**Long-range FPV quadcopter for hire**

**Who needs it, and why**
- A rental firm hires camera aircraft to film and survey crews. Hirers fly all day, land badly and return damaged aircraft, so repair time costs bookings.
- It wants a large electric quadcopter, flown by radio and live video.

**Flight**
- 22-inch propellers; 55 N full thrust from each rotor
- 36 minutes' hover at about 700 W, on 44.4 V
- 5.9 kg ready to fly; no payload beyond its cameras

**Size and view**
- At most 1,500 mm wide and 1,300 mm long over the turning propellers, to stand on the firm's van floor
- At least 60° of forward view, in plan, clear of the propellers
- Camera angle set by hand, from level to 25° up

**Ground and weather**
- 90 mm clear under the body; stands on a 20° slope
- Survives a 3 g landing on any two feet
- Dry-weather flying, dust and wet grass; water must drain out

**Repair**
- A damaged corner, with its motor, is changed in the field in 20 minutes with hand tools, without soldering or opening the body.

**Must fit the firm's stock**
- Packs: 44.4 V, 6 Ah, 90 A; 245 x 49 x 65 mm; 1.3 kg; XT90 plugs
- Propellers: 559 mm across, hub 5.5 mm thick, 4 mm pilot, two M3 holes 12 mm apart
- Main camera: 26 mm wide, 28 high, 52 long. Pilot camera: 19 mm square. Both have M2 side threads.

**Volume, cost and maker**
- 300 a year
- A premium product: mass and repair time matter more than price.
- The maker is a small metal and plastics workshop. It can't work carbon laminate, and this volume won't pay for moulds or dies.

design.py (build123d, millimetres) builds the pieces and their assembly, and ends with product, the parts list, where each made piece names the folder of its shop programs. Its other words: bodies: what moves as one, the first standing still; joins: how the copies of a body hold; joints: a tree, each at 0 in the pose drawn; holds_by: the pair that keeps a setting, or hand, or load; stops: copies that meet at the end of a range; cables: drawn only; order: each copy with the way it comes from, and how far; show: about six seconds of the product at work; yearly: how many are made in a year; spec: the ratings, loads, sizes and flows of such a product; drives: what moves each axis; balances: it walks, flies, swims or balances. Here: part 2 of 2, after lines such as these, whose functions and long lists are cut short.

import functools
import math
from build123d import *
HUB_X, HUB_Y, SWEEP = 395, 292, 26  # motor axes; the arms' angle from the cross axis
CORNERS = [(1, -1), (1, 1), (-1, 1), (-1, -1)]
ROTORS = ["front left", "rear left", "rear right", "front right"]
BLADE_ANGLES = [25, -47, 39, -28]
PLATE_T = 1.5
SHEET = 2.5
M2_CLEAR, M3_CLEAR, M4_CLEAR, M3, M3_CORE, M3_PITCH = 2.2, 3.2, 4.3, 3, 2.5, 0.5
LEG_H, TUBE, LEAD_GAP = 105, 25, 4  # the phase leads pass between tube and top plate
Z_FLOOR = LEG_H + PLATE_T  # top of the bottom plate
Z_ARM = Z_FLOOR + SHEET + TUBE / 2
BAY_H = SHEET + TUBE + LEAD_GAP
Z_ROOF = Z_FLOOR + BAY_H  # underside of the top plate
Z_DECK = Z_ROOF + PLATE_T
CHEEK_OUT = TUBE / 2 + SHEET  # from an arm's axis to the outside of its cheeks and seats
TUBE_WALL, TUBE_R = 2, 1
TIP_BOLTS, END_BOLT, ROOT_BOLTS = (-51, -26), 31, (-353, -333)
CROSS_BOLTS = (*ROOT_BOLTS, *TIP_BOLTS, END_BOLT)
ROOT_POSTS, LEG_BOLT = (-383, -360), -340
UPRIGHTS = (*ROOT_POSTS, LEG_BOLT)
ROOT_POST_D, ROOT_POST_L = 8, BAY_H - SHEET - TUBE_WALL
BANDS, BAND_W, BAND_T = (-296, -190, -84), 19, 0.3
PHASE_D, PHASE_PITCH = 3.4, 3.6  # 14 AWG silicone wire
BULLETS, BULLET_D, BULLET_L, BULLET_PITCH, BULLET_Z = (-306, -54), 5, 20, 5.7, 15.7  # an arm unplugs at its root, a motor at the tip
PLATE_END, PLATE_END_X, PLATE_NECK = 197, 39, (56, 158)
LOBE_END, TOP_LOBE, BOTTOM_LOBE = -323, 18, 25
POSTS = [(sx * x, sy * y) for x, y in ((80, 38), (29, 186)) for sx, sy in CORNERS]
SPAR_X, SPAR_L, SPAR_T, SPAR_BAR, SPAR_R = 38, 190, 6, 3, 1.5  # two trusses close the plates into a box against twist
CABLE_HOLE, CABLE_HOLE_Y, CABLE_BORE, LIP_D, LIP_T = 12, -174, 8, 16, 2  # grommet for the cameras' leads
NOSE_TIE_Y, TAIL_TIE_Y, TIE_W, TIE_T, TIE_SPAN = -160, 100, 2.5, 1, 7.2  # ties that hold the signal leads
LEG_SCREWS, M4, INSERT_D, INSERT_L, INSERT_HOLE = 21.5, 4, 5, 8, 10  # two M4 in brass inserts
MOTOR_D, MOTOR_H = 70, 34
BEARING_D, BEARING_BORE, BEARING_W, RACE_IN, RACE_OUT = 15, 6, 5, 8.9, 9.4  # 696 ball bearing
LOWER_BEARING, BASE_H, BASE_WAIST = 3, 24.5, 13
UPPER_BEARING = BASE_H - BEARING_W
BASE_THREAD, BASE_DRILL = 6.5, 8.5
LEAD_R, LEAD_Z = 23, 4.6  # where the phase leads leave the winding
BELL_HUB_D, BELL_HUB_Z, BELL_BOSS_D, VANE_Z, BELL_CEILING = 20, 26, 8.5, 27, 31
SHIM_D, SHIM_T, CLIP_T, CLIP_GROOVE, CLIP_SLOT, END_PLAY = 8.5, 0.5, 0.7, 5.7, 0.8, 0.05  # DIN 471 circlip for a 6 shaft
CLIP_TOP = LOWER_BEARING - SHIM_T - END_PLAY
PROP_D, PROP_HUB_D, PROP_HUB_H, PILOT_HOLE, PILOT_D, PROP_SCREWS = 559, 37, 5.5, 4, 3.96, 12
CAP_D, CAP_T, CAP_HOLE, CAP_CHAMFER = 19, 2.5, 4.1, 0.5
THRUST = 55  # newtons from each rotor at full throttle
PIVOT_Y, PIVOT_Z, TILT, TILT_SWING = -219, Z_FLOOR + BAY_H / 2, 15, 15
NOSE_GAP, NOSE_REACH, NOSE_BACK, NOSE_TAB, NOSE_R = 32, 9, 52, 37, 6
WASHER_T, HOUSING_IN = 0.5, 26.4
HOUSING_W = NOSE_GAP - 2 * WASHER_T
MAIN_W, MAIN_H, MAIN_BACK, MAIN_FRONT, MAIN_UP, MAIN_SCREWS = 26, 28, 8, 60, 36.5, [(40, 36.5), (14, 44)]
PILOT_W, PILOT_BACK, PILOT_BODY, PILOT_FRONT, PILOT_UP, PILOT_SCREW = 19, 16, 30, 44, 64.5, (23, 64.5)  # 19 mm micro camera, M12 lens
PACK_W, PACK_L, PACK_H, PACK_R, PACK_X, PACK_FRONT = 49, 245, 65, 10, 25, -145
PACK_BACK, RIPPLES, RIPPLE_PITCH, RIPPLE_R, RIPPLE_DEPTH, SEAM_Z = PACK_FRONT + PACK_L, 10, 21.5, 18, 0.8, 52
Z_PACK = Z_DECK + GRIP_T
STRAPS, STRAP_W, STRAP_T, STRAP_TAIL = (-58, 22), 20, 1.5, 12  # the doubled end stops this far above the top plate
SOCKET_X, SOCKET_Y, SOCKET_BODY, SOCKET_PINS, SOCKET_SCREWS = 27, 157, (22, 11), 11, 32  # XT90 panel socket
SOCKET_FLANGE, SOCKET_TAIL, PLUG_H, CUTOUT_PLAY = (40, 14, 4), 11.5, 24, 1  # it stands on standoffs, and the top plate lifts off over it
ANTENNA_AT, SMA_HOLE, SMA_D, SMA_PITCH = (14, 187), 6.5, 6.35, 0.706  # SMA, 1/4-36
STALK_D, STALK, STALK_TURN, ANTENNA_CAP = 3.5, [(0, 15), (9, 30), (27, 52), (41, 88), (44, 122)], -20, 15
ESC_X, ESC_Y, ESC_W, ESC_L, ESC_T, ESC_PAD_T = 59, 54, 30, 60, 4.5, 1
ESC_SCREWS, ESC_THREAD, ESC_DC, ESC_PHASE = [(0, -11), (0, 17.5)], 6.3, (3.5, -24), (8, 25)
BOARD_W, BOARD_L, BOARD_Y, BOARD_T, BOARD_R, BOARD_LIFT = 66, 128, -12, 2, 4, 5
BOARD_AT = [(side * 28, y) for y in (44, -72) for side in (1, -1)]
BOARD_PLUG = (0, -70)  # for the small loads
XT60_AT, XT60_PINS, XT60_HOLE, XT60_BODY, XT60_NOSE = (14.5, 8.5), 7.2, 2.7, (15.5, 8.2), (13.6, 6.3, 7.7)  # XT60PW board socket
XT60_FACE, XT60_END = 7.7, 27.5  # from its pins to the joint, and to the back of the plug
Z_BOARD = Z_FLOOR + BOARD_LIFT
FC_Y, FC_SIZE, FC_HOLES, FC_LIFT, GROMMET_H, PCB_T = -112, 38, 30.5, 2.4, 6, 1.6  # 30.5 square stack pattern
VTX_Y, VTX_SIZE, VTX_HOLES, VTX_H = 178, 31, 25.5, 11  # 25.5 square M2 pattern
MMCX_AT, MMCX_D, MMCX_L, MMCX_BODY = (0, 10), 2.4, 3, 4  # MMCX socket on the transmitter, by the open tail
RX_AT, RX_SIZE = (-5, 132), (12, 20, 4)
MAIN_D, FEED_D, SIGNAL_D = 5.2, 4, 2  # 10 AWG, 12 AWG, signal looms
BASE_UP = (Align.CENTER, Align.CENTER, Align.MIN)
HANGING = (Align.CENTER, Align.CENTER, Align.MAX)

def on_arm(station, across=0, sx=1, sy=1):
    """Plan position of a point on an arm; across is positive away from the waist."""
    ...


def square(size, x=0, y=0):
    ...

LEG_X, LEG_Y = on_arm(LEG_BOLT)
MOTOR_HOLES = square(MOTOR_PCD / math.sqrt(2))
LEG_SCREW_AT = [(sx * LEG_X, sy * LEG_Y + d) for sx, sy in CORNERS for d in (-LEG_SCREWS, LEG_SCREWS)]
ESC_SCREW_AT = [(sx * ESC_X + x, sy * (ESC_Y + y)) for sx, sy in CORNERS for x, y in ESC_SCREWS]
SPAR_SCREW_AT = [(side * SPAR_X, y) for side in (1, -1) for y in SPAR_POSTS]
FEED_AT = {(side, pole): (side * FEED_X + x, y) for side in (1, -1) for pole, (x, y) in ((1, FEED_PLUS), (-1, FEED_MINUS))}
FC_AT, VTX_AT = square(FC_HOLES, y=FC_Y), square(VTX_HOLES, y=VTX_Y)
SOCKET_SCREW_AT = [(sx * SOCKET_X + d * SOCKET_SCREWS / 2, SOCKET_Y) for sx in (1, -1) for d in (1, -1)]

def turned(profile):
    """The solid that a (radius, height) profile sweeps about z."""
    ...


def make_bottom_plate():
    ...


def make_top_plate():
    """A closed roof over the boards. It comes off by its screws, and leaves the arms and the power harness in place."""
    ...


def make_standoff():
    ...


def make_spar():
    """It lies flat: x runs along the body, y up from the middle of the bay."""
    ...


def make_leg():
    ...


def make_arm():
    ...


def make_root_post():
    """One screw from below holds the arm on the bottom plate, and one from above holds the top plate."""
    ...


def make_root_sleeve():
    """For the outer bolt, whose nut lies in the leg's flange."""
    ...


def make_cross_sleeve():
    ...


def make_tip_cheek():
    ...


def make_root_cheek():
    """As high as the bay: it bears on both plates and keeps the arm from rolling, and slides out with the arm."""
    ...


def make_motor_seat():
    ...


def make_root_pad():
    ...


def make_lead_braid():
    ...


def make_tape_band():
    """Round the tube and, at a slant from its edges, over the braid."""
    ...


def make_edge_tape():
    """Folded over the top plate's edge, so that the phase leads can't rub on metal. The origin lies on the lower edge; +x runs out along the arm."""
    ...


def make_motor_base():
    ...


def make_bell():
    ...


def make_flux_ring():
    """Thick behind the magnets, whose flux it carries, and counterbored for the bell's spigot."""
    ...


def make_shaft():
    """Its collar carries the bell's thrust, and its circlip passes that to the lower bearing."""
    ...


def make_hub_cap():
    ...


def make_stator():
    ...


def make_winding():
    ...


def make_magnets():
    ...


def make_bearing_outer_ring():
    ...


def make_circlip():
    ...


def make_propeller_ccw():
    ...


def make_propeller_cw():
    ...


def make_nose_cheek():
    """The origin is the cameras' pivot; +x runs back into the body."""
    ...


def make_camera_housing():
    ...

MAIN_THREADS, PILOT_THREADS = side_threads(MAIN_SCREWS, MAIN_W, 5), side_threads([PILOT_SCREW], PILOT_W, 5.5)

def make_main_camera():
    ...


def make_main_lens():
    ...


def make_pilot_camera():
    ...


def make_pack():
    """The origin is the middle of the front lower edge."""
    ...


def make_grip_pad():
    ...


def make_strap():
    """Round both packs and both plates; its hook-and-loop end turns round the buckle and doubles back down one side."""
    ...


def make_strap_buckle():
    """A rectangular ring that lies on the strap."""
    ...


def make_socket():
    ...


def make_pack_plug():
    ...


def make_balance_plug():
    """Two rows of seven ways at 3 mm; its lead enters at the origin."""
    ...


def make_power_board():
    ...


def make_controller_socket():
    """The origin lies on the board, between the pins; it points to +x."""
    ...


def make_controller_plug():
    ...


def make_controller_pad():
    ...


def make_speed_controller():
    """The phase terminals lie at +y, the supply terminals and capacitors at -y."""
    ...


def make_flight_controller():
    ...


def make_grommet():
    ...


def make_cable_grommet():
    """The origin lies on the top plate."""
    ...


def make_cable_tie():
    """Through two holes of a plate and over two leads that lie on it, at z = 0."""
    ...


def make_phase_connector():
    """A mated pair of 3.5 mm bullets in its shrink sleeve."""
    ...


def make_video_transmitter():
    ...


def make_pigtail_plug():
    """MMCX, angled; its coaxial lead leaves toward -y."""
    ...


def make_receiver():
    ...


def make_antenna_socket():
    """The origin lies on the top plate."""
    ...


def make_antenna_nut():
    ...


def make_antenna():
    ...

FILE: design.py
def make_antenna_cap():
    with BuildPart() as cap:
        with Locations((0, *STALK[-1])):
            Cylinder(ANTENNA_CAP / 2, ANTENNA_CAP - 3, align=BASE_UP)
            fillet(cap.edges().filter_by(GeomType.CIRCLE), 2.5)
            Cone(STALK_D, ANTENNA_CAP / 2 - 2.5, 3, align=HANGING)
            Cylinder(STALK_D / 2 + 0.2, 3, align=HANGING, mode=Mode.SUBTRACT)
    return cap.part


# ---------------------------------------------------------------- standard parts
def screw(d, length, head, key):
    with BuildPart() as part:
        add(turned([(0, -length), (0.38 * d, -length), (d / 2, 0.12 * d - length), (d / 2, 0), *head, (0, head[-1][1])]))
        with BuildSketch(Plane.XY.offset(head[-1][1])):
            RegularPolygon(key / 2, 6, major_radius=False)
        extrude(amount=-0.6 * head[-1][1], mode=Mode.SUBTRACT)
    return part.part


def button_screw(d, length):
    """ISO 7380."""
    return screw(d, length, [(r * d, z * d) for r, z in ((0.95, 0), (0.95, 0.083), (0.865, 0.22), (0.667, 0.417), (0.417, 0.55))], {3: 2, 4: 2.5}[d])


def cap_screw(d, length):
    """ISO 4762."""
    r, key = {2: (1.9, 1.5), 3: (2.75, 2.5)}[d]
    return screw(d, length, [(r, 0), (r, 0.9 * d), (r - 0.1 * d, d)], key)


def make_lock_nut():
    with BuildPart() as nut:
        with BuildSketch():
            RegularPolygon(2.75, 6, major_radius=False)
        extrude(amount=2.4)
        add(turned([(0, 2.4), (2.6, 2.4), (2.6, 3.5), (2.2, 4), (0, 4)]))
        Cylinder(M3 / 2, 4, align=BASE_UP, mode=Mode.SUBTRACT)
    return nut.part


def hexagon_spacer(height):
    """Tapped M3 right through, 5.5 across flats: a plain nut or a short standoff."""
    with BuildPart() as spacer:
        with BuildSketch():
            RegularPolygon(2.75, 6, major_radius=False)
            Circle(M3 / 2, mode=Mode.SUBTRACT)
        extrude(amount=height)
    return spacer.part


def sleeve(bore, outside, low, high):
    return turned([(bore / 2, low), (outside / 2, low), (outside / 2, high), (bore / 2, high)])


# ---------------------------------------------------------------- places
HEADINGS = [math.degrees(math.atan2(sy * math.sin(math.radians(SWEEP)), sx * math.cos(math.radians(SWEEP)))) for sx, sy in CORNERS]
ARMS = [Location((sx * HUB_X, sy * HUB_Y, Z_ARM), (0, 0, heading)) for (sx, sy), heading in zip(CORNERS, HEADINGS)]
MOTORS = [arm * Pos(0, 0, CHEEK_OUT) for arm in ARMS]
SPINNERS = [Location(motor.position, (0, 0, angle)) for motor, angle in zip(MOTORS, BLADE_ANGLES)]
LEGS = [Location((sx * LEG_X, sy * LEG_Y, LEG_H), (0, 0, 90 * sy)) for sx, sy in CORNERS]
ESCS = [Location((sx * ESC_X, sy * ESC_Y, Z_FLOOR), (0, 0, 90 - 90 * sy)) for sx, sy in CORNERS]
CAMERA = Location((0, PIVOT_Y, PIVOT_Z), (-TILT, 0, 0))
SOCKETS = [Pos(side * SOCKET_X, SOCKET_Y, Z_ROOF) for side in (1, -1)]
XT60S = [Location((sx * XT60_AT[0], sy * XT60_AT[1], Z_BOARD + BOARD_T), (0, 0, 90 - 90 * sx)) for sx, sy in CORNERS]
STRAP_PLACES = [Location((0, y, 0), (0, 0, turn)) for y, turn in zip(STRAPS, (180, 0))]
PIGTAIL = Pos(MMCX_AT[0], VTX_Y + MMCX_AT[1], Z_FLOOR + VTX_H + 1)
ANTENNA = Location((*ANTENNA_AT, Z_DECK), (0, 0, STALK_TURN))
BALANCE = [Location((side * PACK_X + 28, 148, 195), (0, -30, 0)) for side in (1, -1)]
Z_FC = Z_FLOOR + FC_LIFT + (GROMMET_H - PCB_T) / 2
DOWN = Rot(180, 0, 0)


def cheeks():
    return [arm * Location((0, y, 0), (90, 0, 0)) for arm in ARMS for y in (-TUBE / 2, CHEEK_OUT)]


def cross_bolts(stations, face):
    """On the outside of the cheeks: face is 1 for the heads, toward the nose, and -1 for the nuts."""
    return [arm * Location((s, -sx * face * CHEEK_OUT, 0), (90 * sx * face, 0, 0)) for arm, (sx, _) in zip(ARMS, CORNERS) for s in stations]


def uprights(stations, z):
    return [Pos(*on_arm(s, 0, *corner), z) for corner in CORNERS for s in stations]


def camera_screws(places):
    return [CAMERA * Location((side * HOUSING_W / 2, -f, up), (0, 90 * side, 0)) for f, up in places for side in (1, -1)]


if __name__ == "__main__":
    arm, tip_cheek, root_cheek, root_pad, seat = make_arm(), make_tip_cheek(), make_root_cheek(), make_root_pad(), make_motor_seat()
    root_post, root_sleeve, cross_sleeve, braid, band = make_root_post(), make_root_sleeve(), make_cross_sleeve(), make_lead_braid(), make_tape_band()
    leg, standoff, spar, buckle, xt60_socket, xt60_plug = make_leg(), make_standoff(), make_spar(), make_strap_buckle(), make_controller_socket(), make_controller_plug()
    base, stator, winding, magnets, bell = make_motor_base(), make_stator(), make_winding(), make_magnets(), make_bell()
    flux_ring, shaft, circlip, hub_cap = make_flux_ring(), make_shaft(), make_circlip(), make_hub_cap()
    ccw, cw, nose_cheek, pack, strap = make_propeller_ccw(), make_propeller_cw(), make_nose_cheek(), make_pack(), make_strap()
    socket, pack_plug, balance_plug, bullet, tie = make_socket(), make_pack_plug(), make_balance_plug(), make_phase_connector(), make_cable_tie()
    esc, esc_pad, grommet, nut = make_speed_controller(), make_controller_pad(), make_grommet(), make_lock_nut()
    outer_ring, inner_ring = make_bearing_outer_ring(), sleeve(BEARING_BORE, RACE_IN, 0, BEARING_W)
    shim, washer, insert = sleeve(6.05, SHIM_D, 0, SHIM_T), sleeve(M3_CLEAR, 7, 0, WASHER_T), sleeve(M4, INSERT_D, -INSERT_L, 0)
    board_spacer, fc_spacer, edge_tape = hexagon_spacer(BOARD_LIFT), hexagon_spacer(FC_LIFT), make_edge_tape()
    m3x8, m3x10, m3x12, m3x14, m3x16, m3x35 = (button_screw(M3, length) for length in (8, 10, 12, 14, 16, 35))
    cap_m3x8, m3x40, m3x45 = (cap_screw(M3, length) for length in (8, 40, 45))
    m4x10, m2x6, m2x10 = button_screw(M4, 10), cap_screw(2, 6), cap_screw(2, 10)
    assembly = Compound(children=[
        Pos(0, 0, LEG_H) * make_bottom_plate(),  # Bottom plate-1
        Pos(0, 0, Z_ROOF) * make_top_plate(),  # Top plate-1
        *[Pos(*at, Z_FLOOR) * standoff for at in POSTS + SOCKET_SCREW_AT],  # Standoff
        *[Plane.YZ.offset(side * SPAR_X - SPAR_T / 2).location * Pos(0, Z_FLOOR + BAY_H / 2) * spar for side in (1, -1)],  # Spar
        *[Pos(*at, LEG_H) * DOWN * m3x8 for at in POSTS + SOCKET_SCREW_AT + SPAR_SCREW_AT],  # Plate screw
        *[Pos(*at, Z_DECK) * m3x8 for at in POSTS + SPAR_SCREW_AT],  # Plate screw
        *[place * leg for place in LEGS],  # Leg
        *[place * Pos(side * LEG_SCREWS, 0, 0) * insert for place in LEGS for side in (-1, 1)],  # Leg insert
        *[Pos(*at, Z_FLOOR) * m4x10 for at in LEG_SCREW_AT],  # Leg screw
        *[place * arm for place in ARMS],  # Arm
        *[place * root_post for place in uprights(ROOT_POSTS, Z_ROOF - ROOT_POST_L)],  # Root post
        *[place * root_sleeve for place in uprights([LEG_BOLT], Z_ROOF - ROOT_POST_L)],  # Root sleeve
        *[place * Location((s, TUBE / 2 - TUBE_WALL, 0), (90, 0, 0)) * cross_sleeve for place in ARMS for s in CROSS_BOLTS],  # Cross sleeve
        *[place * tip_cheek for place in cheeks()],  # Tip cheek
        *[place * root_cheek for place in cheeks()],  # Root cheek
        *[place * Pos(0, 0, z) * seat for place in ARMS for z in (-CHEEK_OUT, TUBE / 2)],  # Motor seat
        *[place * Pos(0, 0, -CHEEK_OUT) * root_pad for place in ARMS],  # Root pad
        *[place * m3x35 for place in cross_bolts((*ROOT_BOLTS, *TIP_BOLTS), 1)],  # Cheek bolt
        *[place * m3x35 for place in cross_bolts([END_BOLT], 1)],  # End bolt
        *[place * nut for place in cross_bolts(CROSS_BOLTS, -1)],  # Cheek nut
        *[place * washer for place in uprights(UPRIGHTS, Z_DECK)],  # Root washer
        *[place * cap_m3x8 for place in uprights(ROOT_POSTS, Z_DECK + WASHER_T)],  # Upper root screw
        *[place * DOWN * m3x12 for place in uprights(ROOT_POSTS, LEG_H)],  # Lower root screw
        *[place * m3x40 for place in uprights([LEG_BOLT], Z_DECK + WASHER_T)],  # Root bolt
        *[place * DOWN * nut for place in LEGS],  # Root nut
        *[place * braid for place in ARMS],  # Lead braid
        *[place * Pos(s, 0, 0) * band for place in ARMS for s in BANDS],  # Tape band
        *[place * Pos(LOBE_END, 0, Z_ROOF - Z_ARM) * edge_tape for place in ARMS],  # Edge tape
        *[place * Pos(*at, -CHEEK_OUT) * DOWN * m3x35 for place in ARMS for at in MOTOR_HOLES],  # Motor screw
        *[place * Location((s, k * BULLET_PITCH, BULLET_Z), (0, 90, 0)) * bullet for place in ARMS for s in BULLETS for k in (-1, 0, 1)],  # Phase connector
        *[place * base for place in MOTORS],  # Motor base
        *[place * stator for place in MOTORS],  # Stator
        *[place * winding for place in MOTORS],  # Winding
        *[place * Pos(0, 0, z) * outer_ring for place in MOTORS for z in (LOWER_BEARING, UPPER_BEARING)],  # Bearing outer ring
        *[place * Pos(0, 0, z) * inner_ring for place in MOTORS for z in (LOWER_BEARING, UPPER_BEARING)],  # Bearing inner ring
        *[place * bell for place in SPINNERS],  # Bell
        *[place * flux_ring for place in SPINNERS],  # Flux ring
        *[place * magnets for place in SPINNERS],  # Magnet ring
        *[place * shaft for place in SPINNERS],  # Shaft
        *[place * Pos(0, 0, CLIP_TOP) * shim for place in SPINNERS],  # Shim
        *[place * Pos(0, 0, CLIP_TOP - CLIP_T) * circlip for place in SPINNERS],  # Circlip
        *[place * Pos(0, 0, MOTOR_H) * ccw for place in SPINNERS[0::2]],  # Propeller CCW
        *[place * Pos(0, 0, MOTOR_H) * cw for place in SPINNERS[1::2]],  # Propeller CW
        *[place * Pos(0, 0, MOTOR_H + PROP_HUB_H) * hub_cap for place in SPINNERS],  # Hub cap
        *[place * Pos(side * PROP_SCREWS / 2, 0, MOTOR_H + PROP_HUB_H + CAP_T) * m3x14 for place in SPINNERS for side in (1, -1)],  # Propeller screw
        *[Plane.YZ.offset(x).location * Pos(PIVOT_Y, PIVOT_Z) * nose_cheek for x in (NOSE_GAP / 2, -NOSE_GAP / 2 - SHEET)],  # Nose cheek
        *[Location((side * HOUSING_W / 2, PIVOT_Y, PIVOT_Z), (0, 90 * side, 0)) * washer for side in (1, -1)],  # Friction washer
        *[Location((side * (NOSE_GAP / 2 + SHEET), PIVOT_Y, PIVOT_Z), (0, 90 * side, 0)) * washer for side in (1, -1)],  # Pivot washer
        Location((NOSE_GAP / 2 + SHEET + WASHER_T, PIVOT_Y, PIVOT_Z), (0, 90, 0)) * m3x45,  # Pivot bolt-1
        Location((-NOSE_GAP / 2 - SHEET - WASHER_T, PIVOT_Y, PIVOT_Z), (0, -90, 0)) * nut,  # Pivot nut-1
        CAMERA * make_camera_housing(),  # Camera housing-1
        CAMERA * make_main_camera(),  # Main camera-1
        CAMERA * make_main_lens(),  # Main lens-1
        CAMERA * make_pilot_camera(),  # Pilot camera-1
        *[place * m2x6 for place in camera_screws(MAIN_SCREWS[:1])],  # Front camera screw
        *[place * m2x6 for place in camera_screws(MAIN_SCREWS[1:])],  # Rear camera screw
        *[place * m2x10 for place in camera_screws([PILOT_SCREW])],  # Pilot camera screw
        *[place * esc_pad for place in ESCS],  # Controller pad
        *[place * Pos(0, 0, ESC_PAD_T) * esc for place in ESCS],  # Speed controller
        *[Pos(*at, LEG_H) * DOWN * m3x8 for at in ESC_SCREW_AT],  # Controller screw
        Pos(0, 0, Z_BOARD) * make_power_board(),  # Power board-1
        *[place * xt60_socket for place in XT60S],  # Controller socket
        *[place * xt60_plug for place in XT60S],  # Controller plug
        *[Pos(*at, Z_FLOOR) * board_spacer for at in BOARD_AT],  # Board spacer
        *[Pos(*at, Z_FLOOR) * fc_spacer for at in FC_AT],  # Stack spacer
        *[Pos(*at, LEG_H) * DOWN * m3x16 for at in BOARD_AT + FC_AT],  # Board screw
        *[Pos(*at, Z_BOARD + BOARD_T) * nut for at in BOARD_AT],  # Board nut
        *[Pos(*at, Z_FLOOR + FC_LIFT + GROMMET_H) * nut for at in FC_AT],  # Board nut
        Pos(0, FC_Y, Z_FC) * make_flight_controller(),  # Flight controller-1
        *[Pos(*at, Z_FLOOR + FC_LIFT) * grommet for at in FC_AT],  # Grommet
        Pos(0, VTX_Y, Z_FLOOR) * make_video_transmitter(),  # Video transmitter-1
        *[Pos(*at, LEG_H) * DOWN * m2x6 for at in VTX_AT],  # Transmitter screw
        PIGTAIL * make_pigtail_plug(),  # Pigtail plug-1
        Pos(*RX_AT, Z_FLOOR) * make_receiver(),  # Receiver-1
        ANTENNA * make_antenna_socket(),  # Antenna socket-1
        ANTENNA * make_antenna_nut(),  # Antenna nut-1
        ANTENNA * make_antenna(),  # Antenna-1
        ANTENNA * make_antenna_cap(),  # Antenna cap-1
        Pos(0, CABLE_HOLE_Y, Z_DECK) * make_cable_grommet(),  # Cable grommet-1
        *[Pos(0, y, Z_FLOOR) * tie for y in (NOSE_TIE_Y, TAIL_TIE_Y)],  # Cable tie
        *[place * socket for place in SOCKETS],  # Power socket
        *[Pos(*at, Z_ROOF + SOCKET_FLANGE[2]) * m3x10 for at in SOCKET_SCREW_AT],  # Socket screw
        Pos(0, 0, Z_DECK) * make_grip_pad(),  # Grip pad-1
        *[Pos(side * PACK_X, PACK_FRONT, Z_PACK) * pack for side in (1, -1)],  # Pack
        *[place * pack_plug for place in SOCKETS],  # Pack plug
        *[place * balance_plug for place in BALANCE],  # Balance plug
        *[place * strap for place in STRAP_PLACES],  # Strap
        *[place * buckle for place in STRAP_PLACES],  # Strap buckle
    ])


# ---------------------------------------------------------------- wiring
def lead(d, finish, points, bodies=("frame", "frame")):
    """A cable through the points, each corner rounded to a little over three diameters."""
    p = [Vector(*point) for point in points]
    way = [(p[0], (p[1] - p[0]).normalized())]
    for a, b, c in zip(p, p[1:], p[2:]):
        u, v = (b - a).normalized(), (c - b).normalized()
        half, radius = math.radians(u.get_angle(v)) / 2, 3.15 * d
        cut = radius * math.tan(half)
        crest = b + (v - u).normalized() * radius * (1 / math.cos(half) - 1)
        way += [(b - u * cut, u), *([(crest, (u + v).normalized())] if half > 0.4 else []), (b + v * cut, v)]
    way.append((p[-1], (p[-1] - p[-2]).normalized()))
    way = [here for here, ahead in zip(way, way[1:]) if (ahead[0] - here[0]).length > 0.5] + way[-1:]
    return {"d": d, "finish": finish + " plastic",
            "through": [[bodies[k > 1], [round(x, 2) for x in at], [round(x, 3) for x in heading]] for k, (at, heading) in enumerate(way)]}


Z_ESC = Z_FLOOR + ESC_PAD_T + ESC_T + 1  # top of the controllers' terminals
Z_PADS, Z_TAILS, Z_PACK_LEADS = Z_BOARD + BOARD_T, Z_ROOF - SOCKET_TAIL, Z_PACK + PACK_H - 8
Z_FC_PLUGS, Z_LOW, Z_LOOM = Z_FC + PCB_T + 2, Z_FLOOR + 3.5, Z_FLOOR + SIGNAL_D / 2


def phase_leads(sx, sy):
    """From the winding to the tip's bullets; through the braid to the root's; past the root posts and down onto the controller."""
    z_motor, z_plug, z_top = Z_ARM + CHEEK_OUT + LEAD_Z, Z_ARM + BULLET_Z, Z_ARM + TUBE / 2 + PHASE_D / 2 + 0.1
    (root_in, root_out), (tip_in, tip_out) = [(s - BULLET_L / 2, s + BULLET_L / 2) for s in BULLETS]
    for k, past_posts, turn in ((-1, -9.9, -389), (0, -6.2, -394), (1, 6.2, -399)):
        across, wide, pad = k * PHASE_PITCH, k * BULLET_PITCH, (sx * (ESC_X - k * ESC_PHASE[0]), sy * (ESC_Y + ESC_PHASE[1]))
        tail = [(-LEAD_R, across, z_motor), (-LEAD_R - 5, across, z_motor), (tip_out + 4, wide, z_plug), (tip_out, wide, z_plug)]
        run = [(tip_in, wide, z_plug), (root_out, wide, z_plug)]
        root = [(root_in, wide, z_plug), (root_in - 2, wide, z_plug), (LOBE_END, wide, z_top), (LEG_BOLT + 3, past_posts, z_top), (turn, past_posts, z_top)]
        for points, end in ((tail, []), (run, []), (root, [(*pad, z_top), (*pad, Z_ESC)])):
            yield lead(PHASE_D, "#20223a", [(*on_arm(s, t, sx, sy), z) for s, t, z in points] + end)


def controller_leads(sx, sy):
    """The supply leads bend from the plug to the controller, and give when it is pulled; the signal loom goes round the spar's front end."""
    for near in (1, -1):
        x, y, z = sx * (ESC_X - near * ESC_DC[0]), sy * (XT60_AT[1] + near * XT60_PINS / 2), Z_PADS + XT60_BODY[1] / 2
        yield lead(FEED_D, "red" if near * sx * sy > 0 else "black", [(sx * (XT60_AT[0] + XT60_END), y, z), (x, y, z), (x, sy * (ESC_Y + ESC_DC[1]), z)])
    x, y, start, high = sx * (ESC_X + ESC_W / 2 - 1.5), sy * (ESC_Y + ESC_PHASE[1]), FC_Y + 5 - 2 * sy, Z_ESC + 14 + 3 * sy
    yield lead(SIGNAL_D, "white", [(sx * FC_SIZE / 2, start, Z_FC_PLUGS), (sx * 26, start, Z_FC_PLUGS), (sx * 44, start + 5, Z_FC_PLUGS + 2),
                                   (x, -92, high), (x, y, high), (x, y, Z_ESC - 1)])


def pack_leads(side):
    for pin, colour in ((1, "red"), (-1, "black")):
        x, to = side * PACK_X + pin * SOCKET_PINS / 2, side * SOCKET_X + pin * SOCKET_PINS / 2
        yield lead(MAIN_D, colour, [(x, PACK_BACK, Z_PACK_LEADS), (x, PACK_BACK + 10, Z_PACK_LEADS), (to, SOCKET_Y - 8, Z_PACK_LEADS + 10),
                                    (to, SOCKET_Y, Z_PACK_LEADS - 26), (to, SOCKET_Y, Z_ROOF + PLUG_H)])
        pad = FEED_AT[side, pin]
        yield lead(MAIN_D, colour, [(to, SOCKET_Y, Z_TAILS), (to, SOCKET_Y, Z_LOW), (to - 3 * side, 122, Z_LOW), (pad[0], 80, Z_PADS + 18),
                                    (*pad, Z_PADS + 18), (*pad, Z_PADS)])
    plug, x, top = BALANCE[side < 0], side * PACK_X, Z_PACK + PACK_H + 2
    yield lead(3.5, "#3b3f8f", [(x, PACK_BACK - 4, top), (x, PACK_BACK + 12, top), tuple((plug * Pos(0, 0, 17)).position), tuple(plug.position)])
    y, over = PACK_BACK - 6, x + 20  # the thermistor's lead
    yield lead(3, "#3f8f80", [(x, y, top + 3), (x, y, top + 14), (over, y, top + 14), (over, y, top - 3.5)])


def camera_lead(x, back, up, drop):
    """It plugs into the camera; its slack lies between there and the tie on the bottom plate."""
    start, front = [tuple((CAMERA * Pos(x, -f, up)).position) for f in (back, back - drop)], FC_Y - FC_SIZE / 2
    return lead(SIGNAL_D, "black", [*start, (x, CABLE_HOLE_Y, Z_DECK + 9), (x, CABLE_HOLE_Y, Z_LOOM), (x, NOSE_TIE_Y + 8, Z_LOOM),
                                    (x, front - 7, Z_FC_PLUGS), (x, front, Z_FC_PLUGS)], ("camera", "frame"))


def tail_lead(side, end):
    """From the flight controller along the bottom plate, under the power board and through the tie to the tail."""
    x, back = 6 * side, FC_Y + FC_SIZE / 2
    return lead(SIGNAL_D, "white", [(x, back, Z_FC_PLUGS), (x, back + 4, Z_FC_PLUGS), (x, back + 13, Z_LOOM), (2 * side, TAIL_TIE_Y - 20, Z_LOOM),
                                    (2 * side, TAIL_TIE_Y + 8, Z_LOOM), *end])


def pigtail():
    """A loop over the transmitter, long enough to lift the top plate 35 mm before the plug is pulled."""
    (x, y, z), bight = (PIGTAIL * Pos(0, -1.5 * MMCX_BODY, MMCX_BODY / 2)).position, VTX_Y - 11
    return lead(1.8, "black", [(*ANTENNA_AT, Z_ROOF - 5), (*ANTENNA_AT, z), (ANTENNA_AT[0], bight, z), (x, bight, z), (x, y, z)])


FC_BACK, RX_X, RX_FRONT, RX_BACK = FC_Y + FC_SIZE / 2, RX_AT[0], RX_AT[1] - RX_SIZE[1] / 2, RX_AT[1] + RX_SIZE[1] / 2
Z_RX, Z_AERIAL = Z_FLOOR + RX_SIZE[2] / 2, Z_FLOOR + VTX_H + 4
CABLES = [
    *[cable for corner in CORNERS for cable in phase_leads(*corner)],
    *[cable for corner in CORNERS for cable in controller_leads(*corner)],
    *[cable for side in (1, -1) for cable in pack_leads(side)],
    lead(SIGNAL_D, "red", [(*BOARD_PLUG, Z_PADS), (*BOARD_PLUG, Z_PADS + 16), (0, FC_BACK + 9, Z_PADS + 16), (0, FC_BACK + 9, Z_FC_PLUGS), (0, FC_BACK, Z_FC_PLUGS)]),
    camera_lead(2, MAIN_BACK, MAIN_UP, 24),
    camera_lead(-2, PILOT_BACK, PILOT_UP, 26),
    tail_lead(1, [(4, RX_FRONT - 3, Z_LOOM), (4, RX_BACK, Z_LOOM), (3, SOCKET_Y - 3, Z_FLOOR + 5), (3, VTX_Y - VTX_SIZE / 2, Z_FLOOR + 5)]),
    tail_lead(-1, [(RX_X, RX_FRONT - 4, Z_RX), (RX_X, RX_FRONT, Z_RX)]),
    pigtail(),
    lead(1.5, "black", [(RX_X, RX_BACK, Z_RX), (RX_X, RX_BACK + 5, Z_RX), (RX_X, SOCKET_Y + 2, Z_AERIAL), (RX_X - 10, PLATE_END + 5, Z_AERIAL),
                        (RX_X - 25, PLATE_END + 35, Z_ARM - 15)]),
]


# ---------------------------------------------------------------- order of assembly
def copies(name, count, group=0):
    """The names of one arm's, or the first, copies of a piece."""
    return [f"{name}-{group * count + k + 1}" for k in range(count)]


def put(names, way=None, travel=60):
    names = [names] if isinstance(names, str) else names
    return {"put": names, "from": [round(v, 4) for v in way], "travel": travel} if way else {"put": names}


UP, UNDER, LEFT, RIGHT = (0, 0, 1), (0, 0, -1), (1, 0, 0), (-1, 0, 0)
PROPELLERS = ["Propeller CCW-1", "Propeller CW-1", "Propeller CCW-2", "Propeller CW-2"]


MOTOR_FIXED, MOTOR_MOVING = ("Motor base", "Stator", "Winding"), ("Bell", "Flux ring", "Magnet ring", "Shaft", "Shim", "Circlip")


def arm_steps(k):
    n, heading = k + 1, math.radians(HEADINGS[k])
    side = Vector(-math.sin(heading), math.cos(heading))
    ahead = side * -CORNERS[k][0]
    motor = [f"{name}-{n}" for name in MOTOR_FIXED + MOTOR_MOVING] + copies("Bearing outer ring", 2, k) + copies("Bearing inner ring", 2, k)
    tip, root, seats = copies("Tip cheek", 2, k), copies("Root cheek", 2, k), copies("Motor seat", 2, k)
    return [
        {"group": f"arm {n}", "steps": [put(f"Arm-{n}"), put(copies("Root post", 2, k) + [f"Root sleeve-{n}"], UP), put(f"Root pad-{n}", UNDER),
                                        put(copies("Cross sleeve", 5, k), tuple(-side)), put([tip[0], root[0]], tuple(-side)), put([tip[1], root[1]], tuple(side)),
                                        put(copies("Cheek bolt", 4, k) + [f"End bolt-{n}"], tuple(ahead)), put(copies("Cheek nut", 5, k), tuple(-ahead)),
                                        put(seats[1], UP), put(motor, UP), put(seats[0], UNDER), put(copies("Motor screw", 4, k), UNDER)]},
        {"group": f"leg {n}", "steps": [put(f"Leg-{n}"), put(copies("Leg insert", 2, k), UP), put(f"Root nut-{n}", UP)]},
    ]


CAMERA_SCREWS = [f"{name} camera screw-{n}" for n in (1, 2) for name in ("Front", "Rear", "Pilot")]
ORDER = [
    *[step for k in range(4) for step in arm_steps(k)],
    {"group": "nose", "steps": [put("Camera housing-1"), put(["Main camera-1", "Main lens-1"], (0, -math.cos(math.radians(TILT)), math.sin(math.radians(TILT))), 80),
                                put("Pilot camera-1", UP), put(CAMERA_SCREWS[:3], LEFT), put(CAMERA_SCREWS[3:], RIGHT),
                                put("Friction washer-1", LEFT), put("Nose cheek-1", LEFT), put("Pivot washer-1", LEFT), put("Pivot bolt-1", LEFT),
                                put("Friction washer-2", RIGHT), put("Nose cheek-2", RIGHT), put("Pivot washer-2", RIGHT), put("Pivot nut-1", RIGHT)]},
    {"group": "deck", "steps": [put("Top plate-1"), put("Antenna socket-1", UNDER), put("Antenna nut-1", UP),
                                *[put(tape, (math.cos(math.radians(heading)), math.sin(math.radians(heading)), 0), 20)
                                  for tape, heading in zip(copies("Edge tape", 4), HEADINGS)],
                                {"put": ["Cable grommet-1"], "in_place": "opened"}]},  # folded, pushed into its hole and let spring open
    {"group": "board", "steps": [put("Power board-1"), put(copies("Controller socket", 4), UP)]},
    put("Bottom plate-1"),
    *[step for k in range(4) for step in (put(f"@leg {k + 1}", UNDER), put(copies("Leg screw", 2, k), UP))],
    *[step for stud, spacer in zip(copies("Board screw", 8), copies("Board spacer", 4) + copies("Stack spacer", 4))
      for step in (put(stud, UNDER), put(spacer, UP))],  # each screw is held at once by its tapped spacer
    put(copies("Standoff", 12) + copies("Spar", 2), UP), put(copies("Plate screw", 20), UNDER),
    put("@board", UP), put(["Flight controller-1", *copies("Grommet", 4)], UP), put(copies("Board nut", 8), UP),

    put("Video transmitter-1", UP), put(copies("Transmitter screw", 4), UNDER), put("Receiver-1", UP),
    put(copies("Power socket", 2), UP), put(copies("Socket screw", 4), UP),  # they come soldered to the board by their leads
    put(copies("Controller pad", 4), UP), put(copies("Speed controller", 4), UP), put(copies("Controller screw", 8), UNDER),
    put(copies("Controller plug", 2), LEFT, 20), put(copies("Controller plug", 2, 1), RIGHT, 20),
    *[step for k in range(4) for step in (put(f"@arm {k + 1}", UP), put(copies("Lower root screw", 2, k), UNDER))],
    put(copies("Lead braid", 4), UP), put(copies("Phase connector", 24), UP), {"put": copies("Tape band", 12), "in_place": "wound"},
    {"put": copies("Cable tie", 2), "in_place": "threaded"},
    put("@nose", UP), put("@deck", UP, 120), put(copies("Plate screw", 36)[20:], UP),
    put(copies("Root washer", 12), UP), put(copies("Upper root screw", 8) + copies("Root bolt", 4), UP), put("Pigtail plug-1", UP, 6),
    put(["Antenna-1", "Antenna cap-1"], UP), put("Grip pad-1", UP), put(copies("Pack", 2), UP, 100),
    put(copies("Strap buckle", 2), UP), {"put": copies("Strap", 2), "in_place": "wound"},
    put(PROPELLERS, UP), put(copies("Hub cap", 4), UP), put(copies("Propeller screw", 8), UP),
    put(copies("Balance plug", 2), UP), put(copies("Pack plug", 2), UP, 30),
]


def made(name, material, finish, **more):
    return {name: {"folder": name.lower().replace(" ", "_"), "material": material, "finish": finish, **more}}


def bought(name, what, finish, material=None, grams=None, **more):
    return {name: {"bought": what, "finish": finish, **({"material": material, "grams": grams} if material else {}), **more}}


def threads(d, pitch, spans, male=False):
    return [{"male": male, "d": d, "pitch": pitch, "from": list(a), "to": list(b)} for a, b in spans]


LAMINATE, ALLOY, HARD_ALLOY = "phenolic laminate", "aluminium 6061-T6", "aluminium 7075-T6"
CARBON, NYLON, BLACK, BRIGHT, DARK = "#2c2f35 plastic", "#363a42 plastic", "#17181b anodised aluminium", "stainless steel", "blackened steel"
GRAPHITE = "#2c2f35 anodised aluminium"
MOTOR = "brushless outrunner motor 6310, 170 KV, 44.4 V, 20 A continuous, 34 A peak, N42SH magnets, balanced to G2.5"
STRAP = "hook-and-loop battery strap 20 x 600 with buckle"
MAIN_CAMERA, CONTROLLER = "FPV camera 26 x 28, 5 V 1.5 W", "flight controller 30.5 x 30.5 with gyroscope, barometer, video switch and grommets, 5 V 1.5 W"
AERIAL = "5.8 GHz circular antenna, 135 long, SMA"

product = {
    "name": "FPV quadcopter, 22 inch",
    "yearly": 300,
    "pieces": {
        **made("Bottom plate", HARD_ALLOY, GRAPHITE), **made("Top plate", HARD_ALLOY, GRAPHITE), **made("Spar", ALLOY, BLACK),
        **made("Root cheek", ALLOY, GRAPHITE), **made("Root pad", ALLOY, GRAPHITE), **made("Motor seat", ALLOY, GRAPHITE),
        **made("Tip cheek", LAMINATE, CARBON), **made("Nose cheek", LAMINATE, CARBON),
        **made("Arm", ALLOY, "#3b3f49 anodised aluminium"), **made("Standoff", ALLOY, BLACK), **made("Hub cap", ALLOY, BLACK),
        **made("Root post", ALLOY, BLACK), **made("Root sleeve", ALLOY, BLACK), **made("Cross sleeve", ALLOY, BLACK),
        **made("Leg", "PA6", NYLON), **made("Camera housing", "PA12", "#25272d plastic"),
        **made("Grip pad", "foam", "black rubber"), **made("Controller pad", "silicone", "grey rubber"), **made("Power board", "FR4", "black plastic"),
        # The motor is one bought unit of about 300 g
        **bought("Motor base", MOTOR, BLACK, "aluminium", 35, threads=threads(M3, M3_PITCH, [((*at, 0), (*at, BASE_THREAD)) for at in MOTOR_HOLES])),
        **bought("Bell", MOTOR, BLACK, "aluminium", 35,
                 threads=threads(M3, M3_PITCH, [((x, 0, MOTOR_H), (x, 0, BELL_HUB_Z)) for x in (PROP_SCREWS / 2, -PROP_SCREWS / 2)])),
        **bought("Stator", MOTOR, "steel", "laminated silicon steel", 112), **bought("Winding", MOTOR, "copper", "copper", 52),
        **bought("Magnet ring", MOTOR, "nickel", "neodymium", 22), **bought("Flux ring", MOTOR, "black paint", "steel", 41),
        **bought("Shaft", MOTOR, "steel", "hardened stainless steel", 8),
        **bought("Bearing outer ring", MOTOR, "steel", "bearing steel", 2.6), **bought("Bearing inner ring", MOTOR, "steel", "bearing steel", 1.3),
        **bought("Shim", MOTOR, "steel", "stainless steel 304", 0.1),
        **bought("Circlip", MOTOR, "blackened spring steel", "spring steel", 0.14),
        **bought("Propeller CCW", "carbon propeller 22 x 6.6, balanced, anticlockwise", "#6c6f76 plastic", "carbon fibre", 60),
        **bought("Propeller CW", "carbon propeller 22 x 6.6, balanced, clockwise", "#6c6f76 plastic", "carbon fibre", 60),
        **bought("Main camera", MAIN_CAMERA, "#5b5e69 paint", "aluminium", 42, threads=threads(2, 0.4, MAIN_THREADS)),
        **bought("Main lens", MAIN_CAMERA, "chrome", "glass", 0.15),
        **bought("Pilot camera", "micro FPV camera 19 x 19, M12 lens, 5 V 1 W", "black plastic", "ABS", 9, threads=threads(2, 0.4, PILOT_THREADS)),
        **bought("Speed controller", "brushless speed controller 6S to 12S, 60 A, with adjustable current limit, heat sink and capacitors", BLACK, "aluminium", 36,
                 threads=threads(M3, M3_PITCH, [((*at, 0), (*at, ESC_THREAD)) for at in ESC_SCREWS])),
        **bought("Flight controller", CONTROLLER, "#1c3f7a plastic", "FR4", 10), **bought("Grommet", CONTROLLER, "#c0281e rubber", "silicone", 0.1),
        **bought("Video transmitter", "video transmitter 5.8 GHz, 12 V 6 W, with heat sink", "#8a1c1c anodised aluminium", "aluminium", 20,
                 threads=threads(2, 0.4, [((*at, 0), (*at, 5)) for at in square(VTX_HOLES)])),
        **bought("Receiver", "radio control receiver, 5 V 0.5 W, with aerial and foam tape", "black plastic", "FR4", 3),
        **bought("Antenna socket", "SMA bulkhead socket with pigtail", "gold", "brass", 3, threads=threads(SMA_D, SMA_PITCH, [((0, 0, 7), (0, 0, -PLATE_T))], True)),
        **bought("Pigtail plug", "MMCX angled plug, on the pigtail", "gold", "brass", 0.6),
        **bought("Antenna nut", "SMA panel nut 1/4-36", "gold", "brass", 0.4, threads=threads(SMA_D, SMA_PITCH, [((0, 0, 0), (0, 0, 1.8))])),
        **bought("Antenna", AERIAL, "#1b1640 plastic", "copper", 7, threads=threads(SMA_D, SMA_PITCH, [((0, 0, 2.5), (0, 0, 7))])),
        **bought("Antenna cap", AERIAL, "#c8102e plastic", "PC", 2),
        **bought("Pack", "lithium-ion battery pack 12S, 44.4 V 6 Ah 90 A, with protection and thermistor", "#15161b plastic", "lithium cells", 1300),
        **bought("Pack plug", "XT90-S anti-spark plug, 90 A continuous, 120 A peak", "black plastic", "PA6", 9),
        **bought("Power socket", "XT90 panel socket, 90 A continuous, 120 A peak", "black plastic", "PA6", 10),
        **bought("Controller socket", "XT60PW board socket, 60 A", "#e0b019 plastic", "PA6", 3.5),
        **bought("Controller plug", "XT60 plug with sheath, 60 A", "#e0b019 plastic", "PA6", 3.5),
        **bought("Balance plug", "balance plug, 2 x 7 ways at 3 mm, with latch", "white plastic", "PA6", 1),
        **bought("Phase connector", "3.5 mm bullet connector pair in shrink sleeve, 60 A", "#17181b plastic", "brass", 1.4),
        **bought("Cable grommet", "rubber grommet for a 12 mm hole, 12 x 8, 1.5 mm panel", "black rubber", "rubber", 1, flexible=True),
        **bought("Cable tie", "cable tie 2.5 x 100, cut short", "black plastic", "PA6", 0.15, flexible=True),
        **bought("Strap", STRAP, "#3a3c44 fabric", "fabric", 12, flexible=True), **bought("Strap buckle", STRAP, DARK, "steel", 2.5),
        **bought("Lead braid", "braided PET sleeving 12, cut to length", "#24233c fabric", "fabric", 2),
        **bought("Tape band", "PVC adhesive tape 19 wide", "#1e2027 plastic", "PVC", 0.7, flexible=True),
        **bought("Edge tape", "PET cloth harness tape 19 wide, self-adhesive", "#2c2f35 fabric", "fabric", 0.07),
        **bought("Board spacer", "brass spacer M3, 5 long, hexagonal, tapped through", "brass", "brass", 0.8,
                 threads=threads(M3, M3_PITCH, [((0, 0, 0), (0, 0, BOARD_LIFT))])),
        **bought("Stack spacer", "ISO4032 M3", BRIGHT),
        **bought("Leg insert", "INSERT M4x8", "brass"), **bought("Friction washer", "NYLON M3", "white plastic"), **bought("Pivot washer", "ISO7089 M3", BRIGHT),
        **bought("Root washer", "ISO7089 M3", DARK),
        **bought("Plate screw", "ISO7380 M3x8", DARK), **bought("Leg screw", "ISO7380 M4x10", DARK), **bought("Controller screw", "ISO7380 M3x8", BRIGHT),
        **bought("Socket screw", "ISO7380 M3x10", DARK), **bought("Propeller screw", "ISO7380 M3x14", BRIGHT), **bought("Board screw", "ISO7380 M3x16", BRIGHT),
        **bought("Cheek bolt", "ISO7380 M3x35", BRIGHT), **bought("End bolt", "ISO7380 M3x35", DARK), **bought("Motor screw", "ISO7380 M3x35", DARK),
        **bought("Upper root screw", "ISO4762 M3x8", BRIGHT), **bought("Lower root screw", "ISO7380 M3x12", DARK),
        **bought("Root bolt", "ISO4762 M3x40", BRIGHT), **bought("Pivot bolt", "ISO4762 M3x45", BRIGHT),
        **bought("Front camera screw", "ISO4762 M2x6", DARK), **bought("Rear camera screw", "ISO4762 M2x6", BRIGHT),
        **bought("Pilot camera screw", "ISO4762 M2x10", DARK), **bought("Transmitter screw", "ISO4762 M2x6", BRIGHT),
        **{f"{name} nut": {"bought": "ISO10511 M3", "finish": BRIGHT} for name in ("Cheek", "Root", "Pivot", "Board")},
    },
    "bodies": {
        "frame": ["Bottom plate-1"],
        **{f"{name} rotor": [*[f"{piece}-{k + 1}" for piece in (*MOTOR_MOVING, "Hub cap")], PROPELLERS[k],
                             *copies("Bearing inner ring", 2, k), *copies("Propeller screw", 2, k)] for k, name in enumerate(ROTORS)},
        "camera": ["Camera housing-1", "Main camera-1", "Main lens-1", "Pilot camera-1", *CAMERA_SCREWS],
    },
    # Every screw without a lock nut is set with medium threadlocker, which is not listed as a join
    "joins": [
        *[[part, f"Arm-{k + 1}", "glue"] for k in range(4) for part in (*copies("Root post", 2, k), f"Root sleeve-{k + 1}", f"Root pad-{k + 1}")],  # epoxy, on pins of a jig
        *[[insert, f"Leg-{k + 1}", "press"] for k in range(4) for insert in copies("Leg insert", 2, k)],  # knurled, and melted in
        *[[band, f"{held}-{k + 1}", "glue"] for k in range(4) for band in copies("Tape band", 3, k) for held in ("Arm", "Lead braid")],
        *[[tape, "Top plate-1", "glue"] for tape in copies("Edge tape", 4)],
        *[[socket, "Power board-1", "solder"] for socket in copies("Controller socket", 4)],
        *[[strap, held, "tie"] for strap in copies("Strap", 2) for held in ("Pack-1", "Pack-2", "Bottom plate-1")],  # closed by hook and loop
        # Plugs are held by their spring contacts, and pulled by hand
        *[[f"Pack plug-{n}", f"Power socket-{n}", "press"] for n in (1, 2)],
        *[[f"Controller plug-{n}", f"Controller socket-{n}", "press"] for n in (1, 2, 3, 4)], ["Pigtail plug-1", "Video transmitter-1", "press"],
        *[[cheek, "Bottom plate-1", "glue"] for cheek in copies("Nose cheek", 2)],  # epoxy in the slots, so that the cameras can't shake
        ["Grip pad-1", "Top plate-1", "glue"], ["Receiver-1", "Bottom plate-1", "glue"],  # adhesive back and foam tape
        ["Cable grommet-1", "Top plate-1", "snap"], ["Cable tie-1", "Bottom plate-1", "tie"], ["Cable tie-2", "Bottom plate-1", "tie"],
    ],
    "joints": [
        *[{"name": name, "type": "hinge", "on": "frame", "moves": f"{name} rotor", "at": list(motor.position), "axis": [0, 0, 1]} for name, motor in zip(ROTORS, MOTORS)],
        {"name": "camera tilt", "type": "hinge", "on": "frame", "moves": "camera", "at": [0, PIVOT_Y, PIVOT_Z], "axis": [-1, 0, 0],
         "range": [-TILT_SWING, TILT_SWING], "holds_by": ["Friction washer-1", "Camera housing-1"]},
    ],
    "stops": [{"joint": "camera tilt", "at": TILT_SWING, "between": ["Camera housing-1", "Bottom plate-1"]},
              {"joint": "camera tilt", "at": -TILT_SWING, "between": ["Camera housing-1", "Top plate-1"]}],
    # Direct drive at 170 rpm/V gives 0.056 N m an ampere. Hover takes 0.45 N m at 3300 rpm; full thrust 1.4 N m at 6000 rpm and 38 V.
    "drives": [{"joint": name, "by": [f"Stator-{k + 1}", f"Magnet ring-{k + 1}"], "rated": 1.1, "peak": 1.9, "speed": 36000, "brake": False} for k, name in enumerate(ROTORS)],
    "balances": True,
    # Rails
    #   44.4 V, 16 A in hover, 120 A at most by the controllers' limits: two 12S packs in parallel, plugged in at equal charge.
    #     Each gives 60 A of its 90, by its own 90 A XT90 and 10 AWG leads, to J1 and J2 or J3 and J4 of the power board; one alone holds a hover.
    #   12 V, 0.5 A: converter U1 on the power board, behind fuse F1, through the flight controller to the video transmitter.
    #   5 V, 1 A: converter U2, behind the same fuse, to the flight controller, both cameras and the receiver.
    # Motors: each has its own 60 A controller, fed by two 12 AWG leads from a 60 A XT60, J5 to J8, with three 14 AWG phase leads and bullets at both
    #   ends of its arm, and a signal loom from the flight controller. Each is held to 30 A by its controller's limit; they run without encoders and brake electrically.
    # Sensors: gyroscope and barometer on the flight controller; pack voltage from the divider on the power board, by the loom on J9;
    #   current from the controllers' telemetry; a loom from each camera.
    # Each pack has its own protection; the motors' supply has no fuse, as on aircraft of this kind.
    # Stop: the radio's disarm switch and the receiver's failsafe stop all four controllers; pulling both pack plugs opens the supply.
    "cables": CABLES,
    "order": ORDER,
    "show": [
        {"move": {name: 360 * (-1) ** k for k, name in enumerate(ROTORS)}, "seconds": 1.5},
        {"move": {"camera tilt": TILT_SWING, **{name: 1440 * (-1) ** k for k, name in enumerate(ROTORS)}}, "seconds": 2, "steady": True},
        {"move": {"camera tilt": -TILT_SWING, **{name: 2880 * (-1) ** k for k, name in enumerate(ROTORS)}}, "seconds": 2, "steady": True},
        {"move": {"camera tilt": 0, **{name: 3240 * (-1) ** k for k, name in enumerate(ROTORS)}}, "seconds": 1},
    ],
    "spec": {"grams": 5900, "volts": 44.4, "watts": 700, "run_hours": 0.6,
             "loads": [{"on": "Bell-1", "newtons": THRUST, "way": [0, 0, 1]}]},  # the four arms are alike
}
